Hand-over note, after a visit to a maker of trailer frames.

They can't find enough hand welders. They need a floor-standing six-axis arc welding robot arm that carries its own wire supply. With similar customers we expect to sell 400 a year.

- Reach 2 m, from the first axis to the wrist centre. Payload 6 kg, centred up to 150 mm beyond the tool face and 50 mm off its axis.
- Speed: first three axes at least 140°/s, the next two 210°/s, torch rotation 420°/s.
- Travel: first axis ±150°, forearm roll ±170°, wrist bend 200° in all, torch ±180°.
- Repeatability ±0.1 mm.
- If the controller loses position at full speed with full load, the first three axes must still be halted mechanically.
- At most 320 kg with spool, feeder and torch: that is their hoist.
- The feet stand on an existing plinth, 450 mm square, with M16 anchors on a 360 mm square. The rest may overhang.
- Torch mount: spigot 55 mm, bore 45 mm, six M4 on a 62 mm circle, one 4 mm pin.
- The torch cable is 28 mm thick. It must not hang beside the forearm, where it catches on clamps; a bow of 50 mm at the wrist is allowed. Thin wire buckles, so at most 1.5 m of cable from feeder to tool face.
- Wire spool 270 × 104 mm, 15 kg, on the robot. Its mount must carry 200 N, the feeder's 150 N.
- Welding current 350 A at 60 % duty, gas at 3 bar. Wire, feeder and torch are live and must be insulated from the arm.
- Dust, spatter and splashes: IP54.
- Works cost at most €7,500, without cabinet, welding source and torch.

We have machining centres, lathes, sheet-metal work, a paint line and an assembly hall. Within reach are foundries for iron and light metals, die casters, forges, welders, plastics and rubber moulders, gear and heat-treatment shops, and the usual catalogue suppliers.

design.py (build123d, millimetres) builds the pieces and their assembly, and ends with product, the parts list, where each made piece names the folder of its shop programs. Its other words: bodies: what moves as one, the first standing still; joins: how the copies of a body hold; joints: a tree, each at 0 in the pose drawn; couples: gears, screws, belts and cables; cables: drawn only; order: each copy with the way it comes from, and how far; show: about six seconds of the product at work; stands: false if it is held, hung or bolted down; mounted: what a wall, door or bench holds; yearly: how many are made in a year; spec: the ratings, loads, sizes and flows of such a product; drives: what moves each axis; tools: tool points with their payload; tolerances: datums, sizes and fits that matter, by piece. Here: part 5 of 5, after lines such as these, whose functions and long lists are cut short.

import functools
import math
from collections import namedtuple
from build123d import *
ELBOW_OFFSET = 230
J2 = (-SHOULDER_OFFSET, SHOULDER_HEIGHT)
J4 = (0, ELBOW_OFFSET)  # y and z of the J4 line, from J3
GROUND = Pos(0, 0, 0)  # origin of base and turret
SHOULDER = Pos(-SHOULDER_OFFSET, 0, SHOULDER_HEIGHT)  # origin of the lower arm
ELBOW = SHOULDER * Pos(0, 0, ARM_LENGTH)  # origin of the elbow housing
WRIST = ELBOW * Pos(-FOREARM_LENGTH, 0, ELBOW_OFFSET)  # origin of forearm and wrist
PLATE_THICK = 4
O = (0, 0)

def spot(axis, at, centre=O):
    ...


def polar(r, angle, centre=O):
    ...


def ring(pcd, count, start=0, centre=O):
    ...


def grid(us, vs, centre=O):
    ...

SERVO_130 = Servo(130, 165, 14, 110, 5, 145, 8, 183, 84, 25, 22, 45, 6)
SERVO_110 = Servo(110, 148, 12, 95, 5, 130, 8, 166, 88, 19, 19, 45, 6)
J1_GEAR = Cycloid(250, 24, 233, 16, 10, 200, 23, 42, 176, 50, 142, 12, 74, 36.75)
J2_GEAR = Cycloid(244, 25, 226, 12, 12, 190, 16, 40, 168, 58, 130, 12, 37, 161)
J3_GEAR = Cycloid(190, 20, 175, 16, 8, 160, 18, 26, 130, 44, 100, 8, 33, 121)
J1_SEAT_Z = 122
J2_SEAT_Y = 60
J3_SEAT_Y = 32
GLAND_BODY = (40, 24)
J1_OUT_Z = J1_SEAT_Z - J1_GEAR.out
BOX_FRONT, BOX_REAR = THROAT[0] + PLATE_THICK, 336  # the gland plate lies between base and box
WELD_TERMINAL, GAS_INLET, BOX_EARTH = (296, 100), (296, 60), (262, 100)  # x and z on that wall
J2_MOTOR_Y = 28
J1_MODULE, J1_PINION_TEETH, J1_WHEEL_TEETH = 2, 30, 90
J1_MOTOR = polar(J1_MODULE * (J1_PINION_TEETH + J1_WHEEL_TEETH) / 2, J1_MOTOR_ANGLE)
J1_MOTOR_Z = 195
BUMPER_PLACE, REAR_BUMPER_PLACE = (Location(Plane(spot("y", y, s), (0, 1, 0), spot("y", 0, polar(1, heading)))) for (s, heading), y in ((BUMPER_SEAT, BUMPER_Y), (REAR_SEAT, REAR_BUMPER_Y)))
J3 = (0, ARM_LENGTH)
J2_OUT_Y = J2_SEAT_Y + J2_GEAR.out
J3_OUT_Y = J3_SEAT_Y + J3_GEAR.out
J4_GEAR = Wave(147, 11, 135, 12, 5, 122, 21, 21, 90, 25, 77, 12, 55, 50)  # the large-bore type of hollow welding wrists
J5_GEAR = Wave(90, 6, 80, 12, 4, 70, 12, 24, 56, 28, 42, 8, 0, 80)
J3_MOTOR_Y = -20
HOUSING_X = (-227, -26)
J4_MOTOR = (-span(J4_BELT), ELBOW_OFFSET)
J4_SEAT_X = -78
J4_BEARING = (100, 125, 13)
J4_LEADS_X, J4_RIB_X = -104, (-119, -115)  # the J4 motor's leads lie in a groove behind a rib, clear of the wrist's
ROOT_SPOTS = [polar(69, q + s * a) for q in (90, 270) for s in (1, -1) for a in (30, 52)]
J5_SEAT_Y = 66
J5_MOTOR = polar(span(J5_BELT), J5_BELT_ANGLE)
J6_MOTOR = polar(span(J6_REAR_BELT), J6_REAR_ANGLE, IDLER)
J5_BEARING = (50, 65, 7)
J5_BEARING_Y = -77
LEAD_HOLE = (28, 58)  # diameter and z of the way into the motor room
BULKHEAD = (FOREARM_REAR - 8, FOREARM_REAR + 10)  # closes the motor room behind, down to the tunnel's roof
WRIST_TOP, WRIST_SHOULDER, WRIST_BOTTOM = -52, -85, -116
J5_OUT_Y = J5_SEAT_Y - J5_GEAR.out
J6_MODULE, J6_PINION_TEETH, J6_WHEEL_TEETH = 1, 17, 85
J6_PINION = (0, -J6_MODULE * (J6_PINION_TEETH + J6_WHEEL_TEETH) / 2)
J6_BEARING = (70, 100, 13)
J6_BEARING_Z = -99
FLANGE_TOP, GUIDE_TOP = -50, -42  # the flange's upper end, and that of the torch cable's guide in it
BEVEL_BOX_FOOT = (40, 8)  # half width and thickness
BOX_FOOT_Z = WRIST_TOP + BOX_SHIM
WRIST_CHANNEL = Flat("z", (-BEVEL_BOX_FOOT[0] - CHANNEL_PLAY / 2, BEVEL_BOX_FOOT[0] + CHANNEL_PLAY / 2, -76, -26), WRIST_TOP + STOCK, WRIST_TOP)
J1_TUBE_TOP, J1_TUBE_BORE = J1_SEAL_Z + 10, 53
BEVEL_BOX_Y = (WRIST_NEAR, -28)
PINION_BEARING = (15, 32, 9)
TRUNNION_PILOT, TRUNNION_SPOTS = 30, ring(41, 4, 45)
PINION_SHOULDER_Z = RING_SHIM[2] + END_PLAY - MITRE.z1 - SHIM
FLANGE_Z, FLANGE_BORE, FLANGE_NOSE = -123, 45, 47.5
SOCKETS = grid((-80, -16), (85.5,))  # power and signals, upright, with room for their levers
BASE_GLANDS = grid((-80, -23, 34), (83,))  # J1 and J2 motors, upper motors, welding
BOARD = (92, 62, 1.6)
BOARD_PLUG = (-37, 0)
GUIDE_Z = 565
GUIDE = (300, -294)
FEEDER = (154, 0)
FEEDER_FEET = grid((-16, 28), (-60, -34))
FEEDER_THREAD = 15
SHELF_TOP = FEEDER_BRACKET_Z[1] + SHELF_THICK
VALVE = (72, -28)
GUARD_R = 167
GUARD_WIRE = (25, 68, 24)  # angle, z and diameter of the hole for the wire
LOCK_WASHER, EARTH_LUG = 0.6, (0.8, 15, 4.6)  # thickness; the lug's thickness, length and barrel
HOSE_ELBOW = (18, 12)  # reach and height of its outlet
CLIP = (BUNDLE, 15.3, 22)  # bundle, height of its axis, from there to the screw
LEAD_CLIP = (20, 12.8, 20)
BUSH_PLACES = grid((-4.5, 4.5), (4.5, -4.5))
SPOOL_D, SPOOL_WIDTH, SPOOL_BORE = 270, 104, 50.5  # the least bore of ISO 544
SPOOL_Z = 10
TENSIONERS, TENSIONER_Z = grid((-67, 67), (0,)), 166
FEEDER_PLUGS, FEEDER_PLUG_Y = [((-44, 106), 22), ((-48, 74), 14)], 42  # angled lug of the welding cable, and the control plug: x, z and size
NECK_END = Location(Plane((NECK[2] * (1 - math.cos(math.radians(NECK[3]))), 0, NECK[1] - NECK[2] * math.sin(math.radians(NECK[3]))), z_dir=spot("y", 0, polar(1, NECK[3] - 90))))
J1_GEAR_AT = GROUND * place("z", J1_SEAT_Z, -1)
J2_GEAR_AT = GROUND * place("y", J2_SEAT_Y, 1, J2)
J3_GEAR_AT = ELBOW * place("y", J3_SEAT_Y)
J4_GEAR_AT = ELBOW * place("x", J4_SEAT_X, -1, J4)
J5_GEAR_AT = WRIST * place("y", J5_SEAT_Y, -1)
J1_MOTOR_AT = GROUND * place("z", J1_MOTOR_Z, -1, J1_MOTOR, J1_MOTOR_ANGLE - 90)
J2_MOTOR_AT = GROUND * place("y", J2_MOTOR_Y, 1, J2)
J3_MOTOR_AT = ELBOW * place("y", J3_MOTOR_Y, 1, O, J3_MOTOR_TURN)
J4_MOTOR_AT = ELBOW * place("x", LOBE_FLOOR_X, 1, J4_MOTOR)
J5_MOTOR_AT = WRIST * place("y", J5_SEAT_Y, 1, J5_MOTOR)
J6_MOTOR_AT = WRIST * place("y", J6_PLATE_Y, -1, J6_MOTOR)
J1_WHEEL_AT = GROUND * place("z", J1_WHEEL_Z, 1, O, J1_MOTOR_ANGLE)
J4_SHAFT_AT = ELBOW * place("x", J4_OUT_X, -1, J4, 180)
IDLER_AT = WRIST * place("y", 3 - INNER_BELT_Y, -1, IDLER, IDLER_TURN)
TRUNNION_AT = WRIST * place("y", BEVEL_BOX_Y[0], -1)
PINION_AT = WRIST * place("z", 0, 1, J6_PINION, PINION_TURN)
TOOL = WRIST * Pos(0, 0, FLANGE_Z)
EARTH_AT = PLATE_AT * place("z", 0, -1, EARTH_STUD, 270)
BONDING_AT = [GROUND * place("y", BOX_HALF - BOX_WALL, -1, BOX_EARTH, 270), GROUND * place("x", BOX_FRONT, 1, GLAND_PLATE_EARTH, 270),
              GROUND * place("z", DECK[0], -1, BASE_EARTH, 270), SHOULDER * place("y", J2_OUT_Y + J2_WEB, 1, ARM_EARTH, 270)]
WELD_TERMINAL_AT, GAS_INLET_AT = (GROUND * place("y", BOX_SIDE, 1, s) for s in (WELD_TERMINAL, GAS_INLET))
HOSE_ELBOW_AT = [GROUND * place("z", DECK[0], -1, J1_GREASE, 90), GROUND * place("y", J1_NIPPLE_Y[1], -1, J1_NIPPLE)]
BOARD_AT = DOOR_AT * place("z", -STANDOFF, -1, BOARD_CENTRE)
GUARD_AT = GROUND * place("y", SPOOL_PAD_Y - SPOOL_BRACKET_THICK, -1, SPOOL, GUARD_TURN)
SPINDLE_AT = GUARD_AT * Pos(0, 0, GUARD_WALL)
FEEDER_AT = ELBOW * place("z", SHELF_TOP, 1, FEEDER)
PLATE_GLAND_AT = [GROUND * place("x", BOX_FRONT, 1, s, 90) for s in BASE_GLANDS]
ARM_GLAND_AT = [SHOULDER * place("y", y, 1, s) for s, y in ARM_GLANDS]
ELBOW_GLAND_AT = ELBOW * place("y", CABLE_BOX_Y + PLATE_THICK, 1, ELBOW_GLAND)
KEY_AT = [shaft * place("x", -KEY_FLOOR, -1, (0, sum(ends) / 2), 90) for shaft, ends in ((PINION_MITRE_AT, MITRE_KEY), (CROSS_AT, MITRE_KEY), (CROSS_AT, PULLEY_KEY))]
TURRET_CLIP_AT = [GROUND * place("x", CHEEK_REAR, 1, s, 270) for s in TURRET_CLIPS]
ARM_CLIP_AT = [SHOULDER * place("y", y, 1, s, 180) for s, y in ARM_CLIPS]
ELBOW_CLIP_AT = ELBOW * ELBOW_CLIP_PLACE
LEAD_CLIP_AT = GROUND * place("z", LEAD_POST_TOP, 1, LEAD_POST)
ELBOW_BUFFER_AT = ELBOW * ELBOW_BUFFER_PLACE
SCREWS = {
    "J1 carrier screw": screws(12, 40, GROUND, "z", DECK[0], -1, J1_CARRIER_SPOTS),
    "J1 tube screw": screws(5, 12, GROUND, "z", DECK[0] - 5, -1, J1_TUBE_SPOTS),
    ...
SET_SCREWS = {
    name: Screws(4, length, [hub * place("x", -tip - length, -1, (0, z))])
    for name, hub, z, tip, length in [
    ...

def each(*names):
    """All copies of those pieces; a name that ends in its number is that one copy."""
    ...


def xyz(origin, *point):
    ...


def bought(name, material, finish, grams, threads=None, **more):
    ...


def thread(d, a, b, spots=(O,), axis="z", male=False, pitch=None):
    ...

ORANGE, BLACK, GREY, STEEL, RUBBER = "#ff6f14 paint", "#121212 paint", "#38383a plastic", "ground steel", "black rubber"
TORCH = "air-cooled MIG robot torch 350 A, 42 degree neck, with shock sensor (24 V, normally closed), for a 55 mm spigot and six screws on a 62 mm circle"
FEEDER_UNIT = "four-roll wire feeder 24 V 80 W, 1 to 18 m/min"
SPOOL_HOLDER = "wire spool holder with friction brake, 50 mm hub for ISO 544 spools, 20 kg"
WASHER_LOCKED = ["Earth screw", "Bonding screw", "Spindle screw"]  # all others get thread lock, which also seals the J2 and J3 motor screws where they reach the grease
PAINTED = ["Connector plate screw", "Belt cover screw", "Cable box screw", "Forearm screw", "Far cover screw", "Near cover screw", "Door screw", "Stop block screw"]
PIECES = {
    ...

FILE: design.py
    "Welding terminal nut": bought("panel nut M22x1.5", "PA6", "black plastic", 3, thread(22, 0, 6, pitch=1.5)),
    "Gas inlet": bought("bulkhead hose fitting M14x1, 8 mm tails, brass", "brass", "brass", 35, thread(14, 0, -15, male=True, pitch=1)),
    "Gas inlet nut": bought("panel nut M14x1", "brass", "brass", 8, thread(14, 0, 6, pitch=1)),
    "Wire guide": bought("insulating wire conduit fitting M16x1.5 with ceramic eye", "PA6", "#8c8c8e plastic", 12, thread(16, 0, -15, male=True, pitch=1.5)),
    "Wire guide nut": bought("panel nut M16x1.5", "PA6", "#8c8c8e plastic", 2, thread(16, 0, 6, pitch=1.5)),
    "Spool spindle": bought(SPOOL_HOLDER, "mild steel S235", "blackened steel", 450, thread(12, 0, 22)),
    "Spool hub": bought(SPOOL_HOLDER, "PA6", GREY, 220, thread(48, SPOOL_Z + SPOOL_WIDTH, SPOOL_Z + SPOOL_WIDTH + 11, male=True, pitch=3)),
    "Spool nut": bought("spool hub cap nut M48x3", "PA6", GREY, 50, thread(48, 0, 13, pitch=3)),
    "Wire spool": bought("spool of copper-coated welding wire 1.2 mm, 15 kg", "mild steel S235", "#dba69a paint", 15000, prop=True),
    "Wire feeder": bought(FEEDER_UNIT, "aluminium", BLACK, 4400, thread(6, 0, FEEDER_THREAD, FEEDER_FEET) + thread(8, TENSIONER_Z, TENSIONER_Z + 16, TENSIONERS, male=True)),
    "Tension knob": bought("feed roll pressure knob M8", "aluminium", "#8c8c8e paint", 30, thread(8, 0, 20)),
    "Gas valve": bought("solenoid gas valve 24 V 4 W, 8 mm tails, with inlet and outlet", "brass", BLACK, 140, thread(4, 0, 9, grid((0,), (-8, 8)))),
    "Shock sensor": bought(TORCH, "aluminium", GREY, 950),
    "Neck nut": bought(TORCH, "PA6", GREY, 110),
    "Torch neck": bought(TORCH, "copper", GREY, 420),
    "Nozzle holder": bought(TORCH, "brass", "#e4dede paint", 110),
    "Nozzle insulator": bought(TORCH, "phenolic laminate", GREY, 10),
    "Gas nozzle": bought(TORCH, "copper", "#e4dede paint", 60),
    "Contact tip": bought(TORCH, "copper", "copper", 15),
    **{name: {"bought": f"ISO4762 M{s.size}x{s.length} 12.9" + " with thread lock" * (name not in WASHER_LOCKED), "finish": ORANGE if name in PAINTED else "blackened steel"} for name, s in SCREWS.items()},
    **{name: {"bought": f"ISO4026 M{s.size}x{s.length} with thread lock"} for name, s in SET_SCREWS.items()},
}
PIECES["Spool bracket screw"] = {"bought": PIECES["Spool bracket screw"]["bought"].replace("12.9", "8.8"), "finish": "zinc steel"}  # zinc plating would embrittle class 12.9


def plugs(*numbers):
    return [f"{piece}-{k}" for k in numbers for piece in ("Sealing ring", "Grease plug")]


BODIES = {
    "base": each("Base"),
    "turret": each("Turret", "J1 reducer case", "J1 case O-ring", "J1 case screw", "J1 seal", "J1 bearing outer ring", "Stop pin", "Bumper", "Rear bumper", "J1 motor", "J1 motor O-ring", "J1 motor screw", *plugs(1, 2), "J2 reducer case",
                   "J2 case O-ring", "J2 case screw", "J2 motor", "J2 motor O-ring", "J2 motor screw", "Spool bracket", "Spool bracket screw", "Spool guard", "Spool spindle", "Spindle washer",
                   "Spindle screw", "Wire guide", "Wire guide nut", "P-clip-1", "P-clip-2", "Turret clip screw", "Lead clip", "Lead clip screw"),
    "J1 input": each("J1 reducer input", "J1 centre gear", "Centre gear screw", "J1 bearing inner ring"),
    "J1 rotor": each("J1 motor shaft", "J1 pinion", "J1 pinion washer", "J1 pinion screw"),
    "J2 rotor": each("J2 motor shaft", "J2 reducer input", "J2 input screw"),
    "spool": each("Spool hub", "Wire spool", "Spool nut"),
    "lower arm": each("Lower arm", "J2 reducer carrier", "J2 carrier screw", "J3 reducer carrier", "J3 carrier screw", "Stop block", "Buffer", "Stop block screw", "P-clip-3", "P-clip-4", "Arm clip screw",
                      "J2 carrier O-ring", "J3 carrier O-ring", *plugs(3, 4), "Cable gland-4", "Cable gland-5", "Arm gland screw", "Earth lock washer-5", "Earth lug-5", "Bonding screw-4"),
    "elbow": each("Elbow housing", "J3 reducer case", "J3 case O-ring", "J3 case screw", "J3 motor", "J3 motor O-ring", "J3 motor screw", *plugs(5), "Cable box cover", "Cable box screw",
                  "Cable gland-6", "Elbow gland screw", "P-clip-5", "Elbow clip screw", "Elbow buffer", "Elbow buffer screw", "Insulating bush",
                  "J4 reducer case", "J4 case screw", "J4 motor", "J4 motor screw", "J4 motor plate", "J4 plate screw", "J4 belt", "Belt cover gasket", "Cable box gasket", "Belt cover", "Belt cover screw", "J4 liner", "Liner screw",
                  "J4 bearing outer ring", "Feeder bracket", "Feeder bracket screw", "Feeder shelf", "Wire feeder", "Tension knob", "Feeder screw", "Gas valve", "Valve screw"),
    "J3 rotor": each("J3 motor shaft", "J3 reducer input", "J3 input screw"),
    "J4 input": each("J4 reducer input", "J4 pulley", "J4 pulley screw"),
    "J4 rotor": each("J4 motor shaft", "J4 motor pulley", "J4 motor pulley set screw"),
    "forearm": each("Forearm", "Forearm screw", "Forearm dowel", "J4 shaft", "J4 shaft screw", "J4 reducer output", "J4 bearing inner ring", "Cover gasket-1", "Cover gasket-2", "Far cover", "Near cover",
                    "Far cover screw", "Near cover screw", "J5 reducer case", "J5 case screw", "J5 motor", "J5 motor screw", "Wrist motor plate-1", "J5 plate screw", "J5 belt", "J6 motor",
                    "J6 motor screw", "Wrist motor plate-2", "J6 plate screw", "J6 rear belt", "J6 front belt", "Idler seat", "Idler seat screw", "Idler bearing inner ring", "Idler washer",
                    "Idler screw", "J5 bearing outer ring", "Lead bush"),
    "J5 input": each("J5 reducer input", "J5 pulley", "J5 pulley set screw"),
    "J5 rotor": each("J5 motor shaft", "J5 motor pulley", "J5 motor pulley set screw"),
    "J6 rotor": each("J6 motor shaft", "J6 motor pulley", "J6 motor pulley set screw"),
    "idler": each("Idler pulley", "Idler bearing outer ring", "Idler circlip"),
    "wrist": each("Wrist body", "Lug cap", "J5 reducer output", "J5 output screw", "Bevel box", "Box shim", "Bevel box screw", "Pinion bearing shim", "Trunnion", "Trunnion screw", "J5 bearing inner ring", "Cross bearing outer ring",
                  "Pinion bearing outer ring", "J6 bearing outer ring", "J6 upper seal", "J6 lower seal", "Bearing cap", "Bearing cap O-ring", "Bearing cap screw",
                  "Bevel box O-ring", "Trunnion O-ring", "Circlip", "Needle bearing", "Wrist inlet plug", "Wrist outlet plug"),
    "cross shaft": each("Cross shaft", "Cross pulley", "Mitre gear-1", "Cross shim", "Cross bearing inner ring", "Mitre key-2", "Pulley key", "End washer-2", "End screw-2"),
    "pinion shaft": each("Pinion shaft", "Mitre gear-2", "Pinion shim", "Pinion bearing inner ring", "Pinion spacer", "Mitre key-1", "End washer-1", "End screw-1"),
    "flange": each("Tool flange", "J6 guide", "Ring gear", "Ring gear screw", "J6 bearing inner ring", "Tool pin", "Insulating disc", "Disc screw", "Shock sensor", "Sensor screw", "Neck nut",
                   "Torch neck", "Nozzle holder", "Nozzle insulator", "Gas nozzle", "Contact tip"),
}
BONDED = [("Buffer-1", "Stop block-1"), *[(copy, "Base-1") for copy in each("Stop pad")]]
PRESSED = [("J1 seal-1", "Turret-1"), ("J1 bearing inner ring-1", "J1 centre gear-1"), ("Stop pin-1", "Turret-1"), ("J4 bearing inner ring-1", "J4 shaft-1"), ("Forearm dowel-1", "J4 shaft-1"),
           ("Lead bush-1", "Forearm-1"), ("J5 bearing inner ring-1", "Trunnion-1"), ("Idler bearing outer ring-1", "Idler pulley-1"), ("J6 upper seal-1", "Wrist body-1"),
           ("J6 lower seal-1", "Bearing cap-1"), ("Tool pin-1", "Tool flange-1"), ("Tool pin-2", "Insulating disc-1"), ("Lug cap-1", "Wrist body-1"), ("Needle bearing-1", "Bevel box-1"),
           ("J1 liner-1", "J1 cable tube-1"), ("J6 guide-1", "Tool flange-1"), ("Cross bearing inner ring-1", "Cross shaft-1"), *[(copy, "Pinion shaft-1") for copy in each("Pinion bearing inner ring")]]

X, Y, Z = [1, 0, 0], [0, 1, 0], [0, 0, 1]
MINUS_X, MINUS_Y, MINUS_Z = [-1, 0, 0], [0, -1, 0], [0, 0, -1]


def hinge(name, on, moves, origin, axis, **more):
    return {"name": name, "type": "hinge", "on": on, "moves": moves, "at": xyz(origin, 0, 0, 0), "axis": axis, **more}


def spinning(body, on, origin, axis, **more):
    return hinge(body, on, body, origin, axis, **more)


def reduced(follows, axis, g, other):
    return {"follows": follows, "drive": axis, "ratio": -g.ratio, "between": each(f"{axis} reducer input", f"{axis} reducer {other}"), "unit": True}


def belted(follows, drive, wheel, driver, belt):
    return {"follows": follows, "drive": drive, "between": each(wheel, driver), "belt": f"{belt}-1"}


def drive(axis, rated, peak, speed, **more):
    return {"joint": axis, "by": each(f"{axis} motor", f"{axis} motor shaft"), "rated": rated, "peak": peak, "speed": speed, "brake": True, **more}


def put(way, travel, *names):
    return {"put": [copy for name in names for copy in ([name] if name[0] == "@" else each(name))], "from": way, "travel": travel}


def facing(at, way=1):
    return [round(way * v, 4) for v in Plane(at).z_dir]


def driven(name):
    """Screws go in along their own axis."""
    size, length, places = (SCREWS | SET_SCREWS)[name]
    return put(facing(places[0]), length + 12, name)


def looped(belt):
    return {"put": each(belt), "in_place": "wound"}


def stretched(o_ring):
    return {"put": each(o_ring), "in_place": "opened"}


def plugged(way, travel, number):
    return [put(way, travel, copy) for copy in plugs(number)]


def keyed(number):
    return put(facing(KEY_AT[number - 1]), 10, f"Mitre key-{number}")


def clamped(way, number):
    return [put(way, 15, f"{piece}-{number}") for piece in ("End washer", "End screw")]


def earthed(number, *path):
    """One of the bonding points; the stud on the connector plate has the first washer and lug."""
    return [{"put": [copy], "path": list(path)} for copy in (f"Earth lock washer-{number + 1}", f"Earth lug-{number + 1}", f"Bonding screw-{number}")]


def group(name, first, *steps):
    return {"group": name, "steps": [{"put": each(*first)}, *steps]}


def rings(piece, number=1):
    return f"{piece} bearing outer ring-{number}", f"{piece} bearing inner ring-{number}"


def motor_group(axis, plate, way):
    return group(f"{axis} motor", [f"{axis} motor", f"{axis} motor shaft"], put(way, 40, plate), driven(f"{axis} motor screw"), put(way, 40, f"{axis} motor pulley"), driven(f"{axis} motor pulley set screw"))


def reducer_group(axis, out, *steps):
    return group(f"{axis} reducer", [f"{axis} reducer {part}" for part in ("case", out, "input")], *steps)


ORDER = [
    reducer_group("J1", "carrier", stretched("J1 case O-ring"), put(Z, 30, "J1 centre gear"), driven("Centre gear screw"), put(Z, 20, *rings("J1"))),
    group("J1 motor", ["J1 motor", "J1 motor shaft"], put(MINUS_Z, 50, "J1 motor O-ring"), put(MINUS_Z, 50, "J1 pinion"), put(MINUS_Z, 10, "J1 pinion washer"), driven("J1 pinion screw")),
    group("base", ["Base"], put(MINUS_Y, 10, "Stop pad-1"), put(Y, 10, "Stop pad-2"), put(Z, 100, "J1 carrier O-ring"), put(Y, 20, "Grease nipple"), put(MINUS_Y, 20, "Hose elbow-2")),
    group("cable tube", ["J1 cable tube"], put(Z, 150, "J1 tube O-ring")),
    group("foot", ["Turret"], put(MINUS_Z, 80, "J1 seal"), put(MINUS_Z, 80, "@J1 reducer"), driven("J1 case screw"), put(MINUS_Z, 120, "Stop pin"), put(MINUS_Z, 130, "@base"), driven("J1 carrier screw"),
          put(MINUS_Z, 220, "@cable tube"), driven("J1 tube screw"), put(MINUS_Z, 20, "Hose elbow-1"), *earthed(3, [0, 0, -60])),
    {"put": ["@foot"]},
    put(Z, 165, "J1 liner"), put(facing(BUMPER_PLACE), 20, "Bumper"), put(facing(REAR_BUMPER_PLACE), 25, "Rear bumper"), put(Z, 40, "Lead clip"), driven("Lead clip screw"),
    *plugged(Z, 30, 1), put(X, 40, "P-clip-1", "P-clip-2"), {"put": each("Turret clip screw"), "path": [[60, 0, 0], [0, 0, 450]]}, put(Z, 200, "@J1 motor"), driven("J1 motor screw"),
    reducer_group("J2", "carrier", stretched("J2 case O-ring")),
    group("J2 motor", ["J2 motor", "J2 motor shaft"], put(Y, 50, "J2 motor O-ring")),
    put(Y, 120, "@J2 reducer"), driven("J2 case screw"), *plugged(MINUS_Y, 30, 2), put(MINUS_Y, 260, "@J2 motor"), driven("J2 motor screw"), driven("J2 input screw"),
    group("lower arm", ["Lower arm"], put(MINUS_Y, 30, "J2 carrier O-ring", "J3 carrier O-ring"), *plugged(Y, 50, 3), *plugged(Y, 50, 4), *earthed(4, [0, 50, 0])),
    group("J3 stop", ["Stop block"], put(X, 10, "Buffer")),
    put(Y, 120, "@lower arm"), driven("J2 carrier screw"), put(MINUS_Y, 40, "@J3 stop"), driven("Stop block screw"), put(Y, 40, "P-clip-3", "P-clip-4"), driven("Arm clip screw"),
    put(Y, 30, "Cable gland-4", "Cable gland-5"), driven("Arm gland screw"),
    group("J3 motor", ["J3 motor", "J3 motor shaft"], put(Y, 50, "J3 motor O-ring")),
    reducer_group("J3", "carrier", stretched("J3 case O-ring")),
    reducer_group("J4", "output", put(X, 30, "J4 pulley"), driven("J4 pulley screw")),
    motor_group("J4", "J4 motor plate", X),
    group("J4 shaft", ["J4 shaft"], put(X, 140, *rings("J4")), put(MINUS_X, 20, "Forearm dowel")),
    group("cable box cover", ["Cable box cover"], put(Y, 20, "Cable gland-6"), driven("Elbow gland screw")),
    group("elbow", ["Elbow housing"], put(Y, 100, "@J3 reducer"), driven("J3 case screw"), *plugged(MINUS_Y, 100, 5), put(MINUS_Y, 140, "@J3 motor"),
          driven("J3 motor screw"), driven("J3 input screw"), put(X, 90, "@J4 reducer"), driven("J4 case screw"), put(MINUS_X, 140, "@J4 shaft"), driven("J4 shaft screw"),
          put(X, 190, "@J4 motor"), driven("J4 plate screw"), looped("J4 belt"), put(X, 20, "Belt cover gasket"), put(X, 20, "Belt cover"), driven("Belt cover screw"), put(X, 80, "J4 liner"), driven("Liner screw"),
          put(facing(ELBOW_CLIP_AT), 20, "P-clip-5"), driven("Elbow clip screw"), put(facing(ELBOW_BUFFER_AT, -1), 20, "Elbow buffer"), {**driven("Elbow buffer screw"), "travel": 40}),
    put(MINUS_Y, 60, "@elbow"), driven("J3 carrier screw"),
    group("spindle", ["Tool flange"], put(Z, 60, *rings("J6")), put(Z, 50, "Ring gear"), driven("Ring gear screw"), put(MINUS_Z, 15, "Tool pin-1"), put(Z, 35, "J6 guide")),
    group("bearing cap", ["Bearing cap"], put(MINUS_Z, 20, "J6 lower seal"), stretched("Bearing cap O-ring")),
    group("wrist", ["Wrist body"], put(MINUS_Z, 70, "J6 upper seal"), put(MINUS_Z, 90, "@spindle"), put(MINUS_Z, 40, "@bearing cap"), driven("Bearing cap screw"), driven("Wrist inlet plug")),
    reducer_group("J5", "output", put(Y, 30, "J5 pulley"), driven("J5 pulley set screw")),
    group("bevel housing", ["Bevel box"], put(Y, 15, "Needle bearing"), driven("Wrist outlet plug")),
    group("bevel box", ["Pinion shaft"], put(Z, 60, "Pinion spacer-2"), put(Z, 60, *rings("Pinion", 2)), put(Z, 50, "Pinion spacer-1"), put(Z, 30, *rings("Pinion", 1)), put(Z, 20, "Pinion shim"),
          put(Z, 20, "Pinion bearing shim"), keyed(1), put(Z, 20, "Mitre gear-2"), *clamped(Z, 1), put(Z, 50, "@bevel housing"), put(MINUS_Z, 40, "Bevel box O-ring")),
    group("cross shaft", ["Cross shaft"], keyed(2), put(MINUS_Y, 40, "Mitre gear-1"), put(MINUS_Y, 30, "Cross shim")),
    group("trunnion", ["Trunnion"], put(Y, 20, *rings("J5")), put(Y, 10, "Trunnion O-ring"), put(MINUS_Y, 20, *rings("Cross")), put(MINUS_Y, 15, "Circlip"), put(Y, 50, "@cross shaft"),
          {"put": each("Pulley key"), "path": [[0, 0, 3], [0, -20, 0]]}, put(MINUS_Y, 25, "Cross pulley"), *clamped(MINUS_Y, 2)),
    motor_group("J5", "Wrist motor plate-1", Y),
    motor_group("J6", "Wrist motor plate-2", MINUS_Y),
    group("idler", ["Idler pulley"], put(Y, 25, *rings("Idler")), put(Y, 15, "Idler circlip")),

    group("forearm", ["Forearm"], {"put": each("Lead bush"), "path": [[-90, 0, 0], [0, 0, 16], [0, -120, 0]]},
          put(MINUS_Z, 130, "@wrist"), put(Y, 70, "@J5 reducer"), driven("J5 case screw"), driven("J5 output screw"), put(MINUS_Y, 125, "Lug cap"), put(Z, 120, "Box shim"), put(Z, 160, "@bevel box"),
          put(MINUS_Y, 70, "@trunnion"), driven("Trunnion screw"), driven("Bevel box screw"), put(Y, 140, "@J5 motor"), driven("J5 plate screw"), looped("J5 belt"),
          put(MINUS_Y, 40, "Idler seat"), driven("Idler seat screw"), put(MINUS_Y, 30, "@idler"), put(MINUS_Y, 30, "Idler washer"), driven("Idler screw"),
          put(MINUS_Y, 150, "@J6 motor"), driven("J6 plate screw"), looped("J6 rear belt"), looped("J6 front belt")),
    put(MINUS_X, 30, "@forearm"),
    *[{"put": [copy for copy, s in zip(each("Forearm screw"), ROOT_SPOTS) if s[0] * side > 0], "path": [[-50, 0, 0], [0, 80 * side, 0]]} for side in (1, -1)],
    group("gland plate", ["Gland plate"], put(X, 30, "Cable gland-1", "Cable gland-2", "Cable gland-3"), driven("Base gland screw"), *earthed(2, [30, 0, 0])),
    group("connector box", ["Connector box"], put(MINUS_X, 10, "Gland plate gasket"), put(X, 10, "Connector plate gasket"), put(Y, 45, "Welding terminal", "Gas inlet"),
          put(MINUS_Y, 40, "Welding terminal nut", "Gas inlet nut"), *earthed(1, [0, -60, 0], [100, 0, 0])),
    put(X, 30, "@gland plate"), put(X, 40, "@connector box"), driven("Box screw"),
    group("connector plate", ["Connector plate"], put(X, 30, "Power socket", "Signal socket"), driven("Socket screw"), put(X, 10, "Earth washer"), driven("Earth screw"),
          put(MINUS_X, 20, "Earth lock washer-1"), put(MINUS_X, 20, "Earth lug-1"), put(MINUS_X, 20, "Earth nut")),
    group("battery door", ["Battery door"], put(MINUS_X, 15, "Standoff"), put(MINUS_X, 15, "Battery board"), driven("Board screw")),
    put(X, 50, "@connector plate"), driven("Connector plate screw"), put(X, 10, "Battery door gasket"), put(X, 40, "@battery door"), driven("Door screw"),
    put(Y, 20, "Cable box gasket"), put(Y, 20, "@cable box cover"), driven("Cable box screw"),
    put(Y, 30, "Cover gasket-1"), put(Y, 30, "Far cover"), driven("Far cover screw"), put(MINUS_Y, 30, "Cover gasket-2"), put(MINUS_Y, 30, "Near cover"), driven("Near cover screw"),
    put(MINUS_Y, 30, "Spool bracket"), driven("Spool bracket screw"), put(MINUS_Y, 140, "Spool guard"), put(MINUS_Y, 140, "Spool spindle", "Spool hub"),
    put(Y, 20, "Spindle washer"), driven("Spindle screw"),
    put(MINUS_Y, 130, "Wire spool"), put(MINUS_Y, 30, "Spool nut"), put(Z, 40, "Wire guide"), put(MINUS_Z, 20, "Wire guide nut"),
    group("feeder", ["Feeder shelf"], put(Z, 20, "Gas valve"), driven("Valve screw")),
    put(X, 120, "Feeder bracket"), driven("Feeder bracket screw"), put(Z, 30, "@feeder"), put(Z, 40, "Wire feeder"),
    put(MINUS_Z, 20, "Insulating bush"), driven("Feeder screw"), put(Z, 30, "Tension knob"),
    group("disc", ["Insulating disc"], put(MINUS_Z, 15, "Tool pin-2")), put(MINUS_Z, 20, "@disc"), driven("Disc screw"),
    put(MINUS_Z, 20, "Shock sensor", "Neck nut", "Torch neck", "Nozzle holder", "Nozzle insulator", "Gas nozzle", "Contact tip"), {**driven("Sensor screw"), "travel": 110},
]


# ---------------------------------------------------------------- electrics
# The drives, the stop circuit and the welding source are in their own cabinets; all leads end on the connector box.
# Rail                      source                         voltage, current            load and cable
# motor J1, J2              servo drives 1, 2              3 x 220 V, 12 A, 36 A peak  power socket, 4 x 2.5 + 2 x 0.5 mm2, 10 mm
# motor J3                  servo drive 3                  3 x 220 V, 5 A, 15 A peak   power socket, 4 x 1.5 + 2 x 0.5 mm2, 8 mm
# motor J4, J5, J6          servo drives 4 to 6            3 x 220 V, 2.8 A, 9 A peak  power socket, 4 x 0.75 + 2 x 0.25 mm2, 6 mm
# six spring brakes         brake output of each drive     24 V, 0.9 A each at most    the extra pair in the motor's cable
# six encoders              encoder input of each drive    5 V, 0.2 A each             signal socket, 3 shielded pairs, 6 mm
# encoder backup            battery board, lithium cells   3.6 V, 0.2 mA in all        to the signal socket, third pair of each encoder cable
# feeder motor              welding source                 24 V, 4 A                   signal socket, control cable 6 x 0.75 mm2, 6 mm
# gas valve                 welding source                 24 V, 0.2 A                 signal socket, 2 x 0.5 mm2, 4 mm
# shock sensor              input of the stop circuit      24 V, 20 mA                 a pair in the control cable and in the torch cable
# welding current           welding source                 350 A at 60 % duty          welding terminal, 70 mm2, 16 mm; it returns through the work
# Fuses and overload trips of all rails are in the cabinets. Each motor's earth core earths its link; from the stud on the connector plate a 2.5 mm2 wire goes to box, gland plate, base and lower arm.
# The harness is made up with its socket inserts. Its spare length is pushed back under the deck, and the split glands are then clamped through the battery door.
# Wire, feeder and torch are live: the spool's hub, the wire guide, the feeder's shelf and bushes, and the disc on the flange insulate them from the arm.
# Shielding gas, 15 l/min at 3 bar, goes from the inlet by a hose to the valve, which is shut without current, and on through feeder and torch cable to the nozzle.
# The bundles run in braided sleeves, and the wrist's leads are tied to the J4 shaft at its slot; sleeves and ties are left out
# The stop buttons on pendant and cabinet open the contactors of all drives on two channels, and the brakes close.
ORIGINS = {"base": GROUND, "turret": GROUND, "lower arm": SHOULDER, "elbow": ELBOW, "forearm": WRIST, "wrist": WRIST, "flange": WRIST}


def way(body, *stations, origin=None):
    """Stations of a cable on one body: x, y, z and the heading there."""
    origin = origin or ORIGINS[body]
    return [(body, (origin * Pos(*s[:3])).position, ((origin * Pos(*s[3:])).position - origin.position).normalized()) for s in stations]


def strand(trunk, offset):
    """One cable of a bundle: it keeps its place in the section, which doesn't twist."""
    across, stations = Vector(0, 1, 0), []
    for body, at, heading in trunk:
        across = (across - heading * across.dot(heading)).normalized()
        stations.append((body, at + across * offset[0] + heading.cross(across) * offset[1], heading))
    return stations


def cable(d, stations, finish=RUBBER):
    return {"d": d, "finish": finish, "through": [[body, [round(v, 1) for v in at], [round(v, 3) for v in heading]] for body, at, heading in stations]}


def through_gland(body, at, inward, offset=O):
    return way(body, *[(*offset, z, 0, 0, -inward) for z in (GLAND_BODY[1], -PLATE_THICK)[::inward]], origin=at)


def up_the_tube(gland, x, y, bend, offset=O):
    """From the rear box through a gland, under the deck and up through J1."""
    low, side = 17, BASE_GLANDS[gland][0] - offset[1]
    return (through_gland("base", PLATE_GLAND_AT[gland], 1, offset)
            + way("base", (112, 0.5 * (side + y), low + 4, -1, 0.008 * (y - side), -0.2), (x + bend, y, low, -1, 0, 0), (x, y, low + bend, 0, 0, 1), (x, y, J1_TUBE_TOP, 0, 0, 1)))


def round_j4(x, angle, turn):
    return (x, *polar(60, angle, J4), 0, *polar(turn, angle + 90))


def pin(socket, number):
    y, z = grid((-11, 0, 11), (-18, 0, 18), SOCKETS[socket])[number]
    return way("base", (BOX_REAR - 12, y, z, -1, 0, 0))


def from_lug(body, at, sense=1):
    return way(body, (EARTH_LUG[1], 0, 2.8, sense, 0, 0), origin=at)


def at_feeder(number):
    (x, z), size = FEEDER_PLUGS[number]
    return way("elbow", (x - size / 2, FEEDER_PLUG_Y, z, 1, 0, 0), origin=FEEDER_AT)


def through_clip(body, at, heading):
    return way(body, (-CLIP[2], 0, CLIP[1], 0, heading, 0), origin=at)


def through_lead_clip(x, z):
    """The leads of the J1 and J2 motors twist between the base and this clamp; from here to their plugs they lie still."""
    return way("turret", *[(x - LEAD_CLIP[2], y, z + LEAD_CLIP[1], 0, -1, 0) for y in (7.5, -7.5)], origin=LEAD_CLIP_AT)


# On the elbow the welding bundle crosses the lower arm's plane above J3, where the arm never comes.
WELD_TRUNK = (up_the_tube(2, 1, 10.5, 50) + way("turret", (-22, 8, 262, -0.7, 0.2, 1)) + through_clip("turret", TURRET_CLIP_AT[0], 1)
              + way("turret", (-62, 160, 316, -0.1, 1, 0.4), (-60, 280, 470, 0, 0.3, 1)) + way("lower arm", (40, 255, 110, -0.1, -0.35, 1)) + through_clip("lower arm", ARM_CLIP_AT[0], 1)
              + through_clip("lower arm", ARM_CLIP_AT[1], 1) + way("lower arm", (66, 240, 650, 0.1, 0.6, 1))
              + way("elbow", (50, 300, 50, -0.2, 0.1, 1), (-40, 275, 225, -0.7, -0.7, 0.7)) + through_clip("elbow", ELBOW_CLIP_AT, -1) + way("elbow", (-42, 98, 282, 1, -0.35, 0.4)))
WELD_PLACES = [(-4.5, 0), (3, -8.7), (8, 0), (2.5, 8.5)]  # welding current, control, gas, valve
EARTH_PLACE = (7, 7.3)  # the lower arm's earth wire shares their clamp on the turret
ARM_TRUNK = (up_the_tube(1, -6, -10.5, 46) + way("turret", (-34, -18, 290, -0.4, 0.15, 1)) + through_clip("turret", TURRET_CLIP_AT[1], 1)
             + way("turret", (-76, 165, 360, -0.4, 1, 0.3), (-140, 245, 480, -0.4, 0.3, 1))
             + way("lower arm", (0, 252, 155, 0.1, 0, 1)) + through_gland("lower arm", ARM_GLAND_AT[0], 1)
             + way("lower arm", (0, 134, 246, 0, 0, 1), (0, 126, 440, 0, -0.1, 1), (0, 103, 562, 0, 0, 1)) + through_gland("lower arm", ARM_GLAND_AT[1], -1) + way("lower arm", (16, 215, 650, 0.35, 0, 1))
             + way("elbow", (56, 228, 20, 0, 0.1, 1), (20, 240, 140, -0.8, 0, 0.8), (-108, 240, 205, -1, 0, 0.15)) + through_gland("elbow", ELBOW_GLAND_AT, 1))
ARM_PLACES = [O, *ring(17, 7)]
# The wrist's leads lie on the J4 shaft in a hairpin, which rolls half as far as the shaft turns: legs of 105 degrees serve 190 each way.
# The fixed leg lies at the rear, beside the rib; the moving leg has the front of the room to itself.
HAIRPIN_X = (-129, -190)
WRIST_TRUNK = (way("elbow", (-136, 84, 234, 0.3, -1, 0.8), round_j4(HAIRPIN_X[0], 50, 1), round_j4(HAIRPIN_X[0], 95, 1), round_j4(HAIRPIN_X[0], 136, 1),
                   (sum(HAIRPIN_X) / 2, *polar(60, 165, J4), -1, 0, 0), round_j4(HAIRPIN_X[1], 136, -1), round_j4(HAIRPIN_X[1], 85, -1))
               + way("forearm", (843, *polar(60, 45), 0.1, 0.7, -0.7), (844, 48, 5, -0.15, -0.5, -0.85), (826, 29, -14, -1, -0.55, -0.2), (780, 25, 0, -1, 0, 0.5), (720, 12, 30, -1, -0.15, 0.4),
                     (620, 0, LEAD_HOLE[1], -1, 0, 0)))
WRIST_PLACES = grid((-3.2, 3.2), (-3.2, 3.2))
J3_TAILS = [
    way("elbow", (-160, 45, 166, 0.1, -1, -0.7), (-135, -18, 100, 0.4, -0.5, -1), (-108, -44, 40, 0.6, -0.2, -1), (-80, -48, 10, 0.8, -0.3, -0.7)) + way("elbow", (67, 0, -56, 0, 0, -1), origin=J3_MOTOR_AT),
    way("elbow", (-148, 45, 168, 0.1, -1, -0.7), (-122, -22, 100, 0.4, -0.5, -1), (-96, -58, 42, 1, -0.5, -0.7), (-70, -98, 34, 0.2, -1, -0.1)) + way("elbow", (63, 13, -110, 0, -1, 0), origin=J3_MOTOR_AT),
]
J4_TAILS = [way("elbow", (-132, 92, z, 0.7, -1, 0), (-116, 65, z + 10, 0.8, -0.4, 0.7), *[round_j4(x, a, 1) for a in (25, 80, 135)], (x, -62, 236, 0, -0.8, -0.8),
                (x, J4_MOTOR[0] + 33, ELBOW_OFFSET, 0, -1, 0)) for x, z in ((J4_LEADS_X - 5, 206), (J4_LEADS_X + 1.5, 194))]
# Service loops let the wrist motors be drawn out with their plugs on.
J5_TAILS = [way("forearm", (496, 26, z, -0.3, 1, 0.4), (490, 32, z + 26, -0.3, -0.6, 1), (455, y + 16, 108, -1, -0.6, 0), (405, y, 108, -1, 0, 0), (J5_MOTOR[0] + 34, y, J5_MOTOR[1] + 9, 0, 0, -1))
            for y, z in ((-10, 62), (-24, 54))]
J6_TAILS = [way("forearm", (x, -20, z, -0.2, -1, 0), (x, -38, z + 22, 0.1, 0, 1), (x + 4, -12, z + 41, 0.1, 1, 0), (x + 2, y - 6, z + 30, -0.4, 1, -0.6), (J6_MOTOR[0] + 36, y, J6_MOTOR[1], -1, 0.1, 0))
            for x, y, z in ((494, 20, 50), (502, 34, 56))]
THROUGH_BUSH = [way("forearm", *[(x, y, LEAD_HOLE[1] + z, -1, 0, 0) for x in (BULKHEAD[1], BULKHEAD[0] - 3)]) for y, z in BUSH_PLACES]
UPPER_TAILS = J3_TAILS + J4_TAILS + [strand(WRIST_TRUNK, s) + hole + tail for s, hole, tail in zip(WRIST_PLACES, THROUGH_BUSH, J6_TAILS + J5_TAILS)]
# The torch cable is 835 long from x = 700 of the forearm to its guide. At J5 = -40 a bend of three diameters takes 819 of that;
# what other poses leave over hangs in the belly and bows up in the fork.
TORCH_BEND, TORCH_BOW = 95, (95, -8)
TORCH_SLACK = way("forearm", (700, 0, 0, -1, 0, 0), (530, 0, -27, -1, 0, -0.33), (395, 0, -60, -1, 0, 0), (270, 0, -8, -1, 0, 0.75),
                  *[(x, 0, z, u, 0, w) for (x, z), (u, w) in ((polar(TORCH_BEND, a, TORCH_BOW), polar(1, a + 90)) for a in (60, 100, 140))])
EARTH = "green plastic"
CABLES = [
    cable(10, pin(0, 4) + up_the_tube(0, 17, 3.5, 32, (-3, -5.3)) + through_lead_clip(4.9, 0) + way("turret", (48, -126, 280, 1, 0, 0), (92, -66, 280, 0.15, 1, 0))
          + way("turret", (88, 17, -80, 0, -1, 0), origin=J1_MOTOR_AT)),
    cable(6, pin(1, 2) + up_the_tube(0, 16.5, 11.5, 26, (6, -3.3)) + through_lead_clip(0, 6.7) + way("turret", (8, -116, 322, 0.2, 0, 1), (10, -60, 380, 0, 1, 0.3))
          + way("turret", (0, 62, -194, 0, -1, 0), origin=J1_MOTOR_AT)),
    cable(10, pin(0, 1) + up_the_tube(0, 10.5, -6, 32, (-3, 5.3)) + through_lead_clip(-4.9, 0) + way("turret", (-52, -126, 278, -1, -0.1, 0.1), (-140, -66, 315, -0.8, 0.8, 0.8))
          + way("turret", (0, 104, -52, 0, -1, 0), origin=J2_MOTOR_AT)),
    cable(6, pin(1, 1) + up_the_tube(0, 14, -14, 26, (6, 3.3)) + through_lead_clip(0, -6.7) + way("turret", (-12, -160, 330, -0.2, -0.3, 1), (-46, -166, 470, -0.1, 0, 1))
          + way("turret", (72, 0, -194, -1, 0, 0), origin=J2_MOTOR_AT)),
    *[cable(8 if k == 0 else 6, pin(k % 2, number) + strand(ARM_TRUNK, s) + tail) for k, (number, s, tail) in enumerate(zip((7, 4, 6, 3, 8, 5, 3, 0), ARM_PLACES, UPPER_TAILS))],
    cable(16, way("base", (0, 0, -30, 0, 0, -1), origin=WELD_TERMINAL_AT) + way("base", (WELD_TERMINAL[0], 84, 94, 0, -1, -0.1)) + strand(WELD_TRUNK, WELD_PLACES[0])
          + way("elbow", (40, 50, 270, 1, -0.35, -0.6)) + at_feeder(0)),
    cable(6, pin(1, 7) + strand(WELD_TRUNK, WELD_PLACES[1]) + way("elbow", (12, 50, 262, 0.6, -0.5, -1), (44, 40, 198, 1, 0, -0.7)) + at_feeder(1)),
    cable(8, way("base", (0, 0, -26, 0, 0, -1), origin=GAS_INLET_AT) + way("base", (GAS_INLET[0], 80, 64, 0, -1, 0.1)) + strand(WELD_TRUNK, WELD_PLACES[2])
          + way("elbow", (4, 48, 272, 0.2, -0.6, -1), (-6, 26, 196, -0.1, -0.7, -1), (-10, -12, 160, 0.3, -1, -0.3), (VALVE[0] - 58, VALVE[1], SHELF_TOP + 42, 1, 0, 0))),
    cable(8, way("elbow", (VALVE[0] + 24, VALVE[1], SHELF_TOP + 42, 1, 0, 0), (FEEDER[0] - 47, VALVE[1], SHELF_TOP + 42, 1, 0, 0))),
    cable(4, pin(1, 6) + strand(WELD_TRUNK, WELD_PLACES[3]) + way("elbow", (8, 40, 290, 0.5, -1, -0.4), (36, 26, 225, 0.4, -0.1, -1), (52, -6, 194, 0.6, -1, -0.2), (VALVE[0], VALVE[1], SHELF_TOP + 57, 0, 0, -1))),
    cable(4, way("base", (*BOARD_PLUG, BOARD[2] + 9, 0, 0, 1), origin=BOARD_AT) + way("base", (300, 56, 106, -0.4, 0, 1), (292, 26, 126, 0, -1, 0), (300, 0, 108, 0.8, -0.6, -0.5)) + [(body, at, -heading) for body, at, heading in pin(1, 8)]),
    cable(4, pin(0, 2) + way("base", (304, -104, 84, 0, -0.6, -1), (318, -120, 70, 1, -0.4, 0)) + from_lug("base", EARTH_AT, -1), EARTH),
    cable(4, from_lug("base", EARTH_AT) + way("base", (314, -130, 62, -1, 0, -0.5), (262, -90, 32, 0, 1, 0), (262, 120, 36, 0, 1, 0.3)) + from_lug("base", BONDING_AT[0], -1), EARTH),
    cable(4, from_lug("base", BONDING_AT[0]) + way("base", (246, 125, 58, -0.5, -1, 0)) + from_lug("base", BONDING_AT[1], -1), EARTH),
    cable(4, from_lug("base", BONDING_AT[1]) + way("base", (240, 62, 44, 0.5, -1, 0), (268, -50, 52, 0.2, -1, 0.3)) + through_gland("base", PLATE_GLAND_AT[0], 1, (-10.4, 0))
          + way("base", (130, -66, 36, -1, 0.2, -0.3), (72, -62, 26, -1, -0.2, 0), (22, -98, 32, -1, -0.2, 0.3)) + from_lug("base", BONDING_AT[2], -1), EARTH),
    cable(4, from_lug("base", BONDING_AT[2]) + way("base", (-26, -92, 34, -1, 0.3, -0.5), (-42, -20, 18, 0.3, 1, 0), (-20, 3, 46, 0, 0, 1), (-20, 3, J1_TUBE_TOP, 0, 0, 1))
          + strand(WELD_TRUNK, EARTH_PLACE)[6:9] + way("turret", (-130, 205, 372, -0.8, 0, 0.9)) + way("lower arm", (2, 166, -50, -0.2, -1, 0)) + from_lug("lower arm", BONDING_AT[3], -1), EARTH),
    # grease hose of J1
    cable(6, way("base", (HOSE_ELBOW[0], 0, HOSE_ELBOW[1], 1, 0, 0), origin=HOSE_ELBOW_AT[0]) + way("base", (44, 136, 40, 0.3, 1, 0))
          + way("base", (HOSE_ELBOW[0], 0, HOSE_ELBOW[1], -1, 0, 0), origin=HOSE_ELBOW_AT[1]), "clear"),
    # torch cable: current, gas, wire liner and the sensor's pair in one sheath
    cable(28, way("elbow", (FEEDER[0] - 95, *J4, -1, 0, 0), (-110, *J4, -1, 0, 0)) + TORCH_SLACK
          + way("wrist", (0, 0, TORCH_BOW[1], 0, 0, -1)) + way("flange", (0, 0, GUIDE_TOP, 0, 0, -1), (0, 0, FLANGE_Z - 60, 0, 0, -1))),
    # the wire, and its conduit to the feeder
    cable(1.2, way("turret", (*xyz(GUARD_AT, *polar(SPOOL_D / 2, GUARD_WIRE[0] - 30), GUARD_WIRE[1]), 0, 0, 1), (*xyz(GUARD_AT, *polar(GUARD_R - 3, GUARD_WIRE[0]), GUARD_WIRE[1]), -0.3, 0, 1),
                   (*GUIDE, GUIDE_Z - 24, 0, 0, 1)), "copper"),
    # The conduit is 2 m long and stands in a free bow beside the arm, between its two ends, which the arm draws 1.6 m apart at most.
    cable(5, way("turret", (*GUIDE, GUIDE_Z + 16, 0, 0, 1)) + way("lower arm", (420, -790, 640, 0, -0.3, 1)) + way("elbow", (520, -330, 260, -0.2, 1, 0), (FEEDER[0] + 82, *J4, -1, 0, 0)), "clear"),
]


def h7(axis, at, d, centre=O, position=None):
    """A seat that is measured in the machine and cut again to size."""
    return {"at": xyz(GROUND, *spot(axis, at, centre)), "d": d, "size": "H7", **({"position": position} if position else {})}


def held(band, *points):
    """Plane faces that keep their place to the datums within that band."""
    return [{"at": xyz(GROUND, *at), "place": band} for at in points]


def drawing(face, *seats):
    """Datum A is the face that the piece is located by, and B the first seat."""
    return {"general": "ISO 2768-mK", "datums": [xyz(GROUND, *face), seats[0]["at"]], "features": list(seats)}


TOLERANCES = {
    "Base": drawing((82, 0, J1_OUT_Z), h7("z", J1_OUT_Z + 2, J1_GEAR.carrier)),
    "Turret": drawing((-106, 0, J1_SEAT_Z), h7("z", J1_SEAT_Z + 3, J1_GEAR.body), h7("z", J1_MOTOR_Z - 4, SERVO_130.pilot, J1_MOTOR, 0.07), h7("y", J2_SEAT_Y - 3, J2_GEAR.body, J2),
                      h7("y", J2_MOTOR_Y + 4, SERVO_130.pilot, J2)),
    "Lower arm": drawing((78, J2_OUT_Y, 0), h7("y", J2_OUT_Y - 3, J2_GEAR.carrier), h7("y", J3_OUT_Y - 3, J3_GEAR.carrier, J3)),
    "Elbow housing": drawing((84, J3_SEAT_Y, 0), h7("y", J3_SEAT_Y - 3, J3_GEAR.body), h7("y", J3_MOTOR_Y + 4, SERVO_110.pilot, O, 0.04), h7("x", J4_SEAT_X - 3, J4_GEAR.body, J4),
                             h7("x", HOUSING_X[0] + 3, J4_BEARING[1], J4)),
    "Forearm": drawing((0, J5_SEAT_Y, 43), h7("y", J5_SEAT_Y - 3, J5_GEAR.body), h7("y", J5_BEARING_Y - 3, J5_BEARING[1], O, 0.03)),
    # These two carry J5's axis from the reducer to the far bearing: the channel and the foot's sides centre it, the shims set its height.
    "Wrist body": drawing((0, J5_OUT_Y, 8), h7("y", J5_OUT_Y + 1.5, J5_GEAR.output), h7("z", J6_BEARING_Z + 3, J6_BEARING[1]),
                          *held(0.02, (24, -34, WRIST_TOP), *[(x, J6_PINION[1], WRIST_TOP + 1.5) for x in WRIST_CHANNEL.box[:2]])),
    "Bevel box": drawing((24, -34, BOX_FOOT_Z), h7("y", BEVEL_BOX_Y[0] + 3, TRUNNION_PILOT, O, 0.02), h7("z", WRIST_TOP + 5, PINION_BEARING[1], J6_PINION),
                         *held(0.02, *[(side * BEVEL_BOX_FOOT[0], J6_PINION[1], WRIST_TOP + 1.5) for side in (1, -1)]), *held(0.05, (15, J6_PINION[1], PINION_SHOULDER_Z))),
}

product = {
    "name": "Six-axis arc welding robot",
    "yearly": 400,
    "pieces": PIECES,
    "bodies": BODIES,
    "joins": [[a, b, "press"] for a, b in PRESSED] + [[a, b, "glue"] for a, b in BONDED] + [["J6 guide-1", "Tool flange-1", "snap"]],
    # The ranges are the controller's limits. J1 to J3 meet a stop 1 to 12 degrees beyond them; J4 to J6 have none.
    # The controller also keeps the torch off the turret and the floor.
    "joints": [
        hinge("J1", "base", "turret", J1_GEAR_AT, Z, range=[-167, 167]),
        hinge("J2", "turret", "lower arm", J2_GEAR_AT, MINUS_Y, range=[-85, 135]),
        hinge("J3", "lower arm", "elbow", J3_GEAR_AT, Y, range=[-80, 150]),
        hinge("J4", "elbow", "forearm", J4_SHAFT_AT, X, range=[-190, 190]),
        hinge("J5", "forearm", "wrist", WRIST, Y, range=[-40, 195]),
        hinge("J6", "wrist", "flange", TOOL, Z, range=[-210, 210]),
        spinning("J1 input", "turret", J1_WHEEL_AT, Z),
        spinning("J1 rotor", "turret", J1_MOTOR_AT, Z),
        spinning("J2 rotor", "turret", J2_MOTOR_AT, Y),
        spinning("J3 rotor", "elbow", J3_MOTOR_AT, Y),
        spinning("J4 input", "elbow", J4_GEAR_AT, X),
        spinning("J4 rotor", "elbow", J4_MOTOR_AT, X),
        spinning("J5 input", "forearm", J5_GEAR_AT, Y),
        spinning("J5 rotor", "forearm", J5_MOTOR_AT, Y),
        spinning("pinion shaft", "wrist", PINION_AT, Z),
        spinning("cross shaft", "wrist", TRUNNION_AT, Y),
        spinning("idler", "forearm", IDLER_AT, Y),
        spinning("J6 rotor", "forearm", J6_MOTOR_AT, Y),
        spinning("spool", "turret", SPINDLE_AT, Y, holds_by=each("Spool spindle", "Spool hub")),
    ],
    "couples": [
        reduced("J1 input", "J1", J1_GEAR, "carrier"),
        {"follows": "J1 rotor", "drive": "J1 input", "ratio": -J1_WHEEL_TEETH / J1_PINION_TEETH, "between": each("J1 pinion", "J1 centre gear")},
        reduced("J2 rotor", "J2", J2_GEAR, "carrier"),
        reduced("J3 rotor", "J3", J3_GEAR, "carrier"),
        reduced("J4 input", "J4", J4_GEAR, "output"),
        belted("J4 rotor", "J4 input", "J4 motor pulley", "J4 pulley", "J4 belt"),
        reduced("J5 input", "J5", J5_GEAR, "output"),
        belted("J5 rotor", "J5 input", "J5 motor pulley", "J5 pulley", "J5 belt"),
        {"follows": "pinion shaft", "drive": "J6", "ratio": -J6_WHEEL_TEETH / J6_PINION_TEETH, "between": each("Pinion shaft", "Ring gear")},
        {"follows": "cross shaft", "drive": "pinion shaft", "ratio": -1, "between": each("Mitre gear-1", "Mitre gear-2")},
        belted("idler", "cross shaft", "Idler pulley", "Cross pulley", "J6 front belt"),
        belted("J6 rotor", "idler", "J6 motor pulley", "Idler pulley", "J6 rear belt"),
    ],
    # Rated torque: motor x ratio x efficiency, or what the reducer or gears bear if that is less.
    # J1 10 x 110 x 0.8, J2 10 x 161 x 0.8, J3 4 x 121 x 0.8, J4 1.27 x 100 x 0.7, J5 0.64 x 96 x 0.65, J6 0.64 x 36 x 0.8.
    # At full speed the motors turn at 2920, 4270, 3410, 4670, 3840 and 2860 rpm.
    "drives": [drive("J1", 800, 2400, 159), drive("J2", 1078, 2690, 159), drive("J3", 385, 1020, 169), drive("J4", 85, 250, 280), drive("J5", 34, 74, 240),
               drive("J6", 14, 40, 483, **{"with": "J5"})],
    "tools": [{"on": "Tool flange-1", "at": xyz(TOOL, 0, 0, 0), "payload_kg": 6}],
    "cables": CABLES,
    "tolerances": TOLERANCES,
    "order": ORDER,
    "show": [
        {"move": {"J1": -40, "J2": 22, "J3": 10, "J4": 25, "J5": 30, "J6": -60}, "seconds": 1.4},
        {"move": {"J1": 25, "J2": 30, "J3": 14, "J4": -25, "J5": 40, "J6": 160, "spool": 90}, "seconds": 2.4, "steady": True},
        {"move": {"J1": 60, "J2": -10, "J3": 15, "J4": 70, "J5": 90, "J6": 0}, "seconds": 1.2},
        {"move": {"J1": 0, "J2": 0, "J3": 0, "J4": 0, "J5": 0, "J6": 0}, "seconds": 1.2},
    ],
    "stands": False,
    "mounted": each("Base"),
    # The mass is an estimate: 279 kg of arm with its cables, and the spool, feeder and torch.
    # IP54 is that of the connector box, motors, gears and forearm; the elbow's covers have gaskets, but its cable ways and belt case are not yet sealed
    "spec": {"grams": 300000, "ip": 54, "loads": [{"on": "Spool hub-1", "newtons": 200}, {"on": "Feeder shelf-1", "newtons": 150}],
             "flows": [{"of": "shielding gas", "bar": 3, "in": xyz(GAS_INLET_AT, 0, 0, 24), "out": xyz(TOOL * NECK_END, 6.5, 0, 98), "bore": 2}]},
}
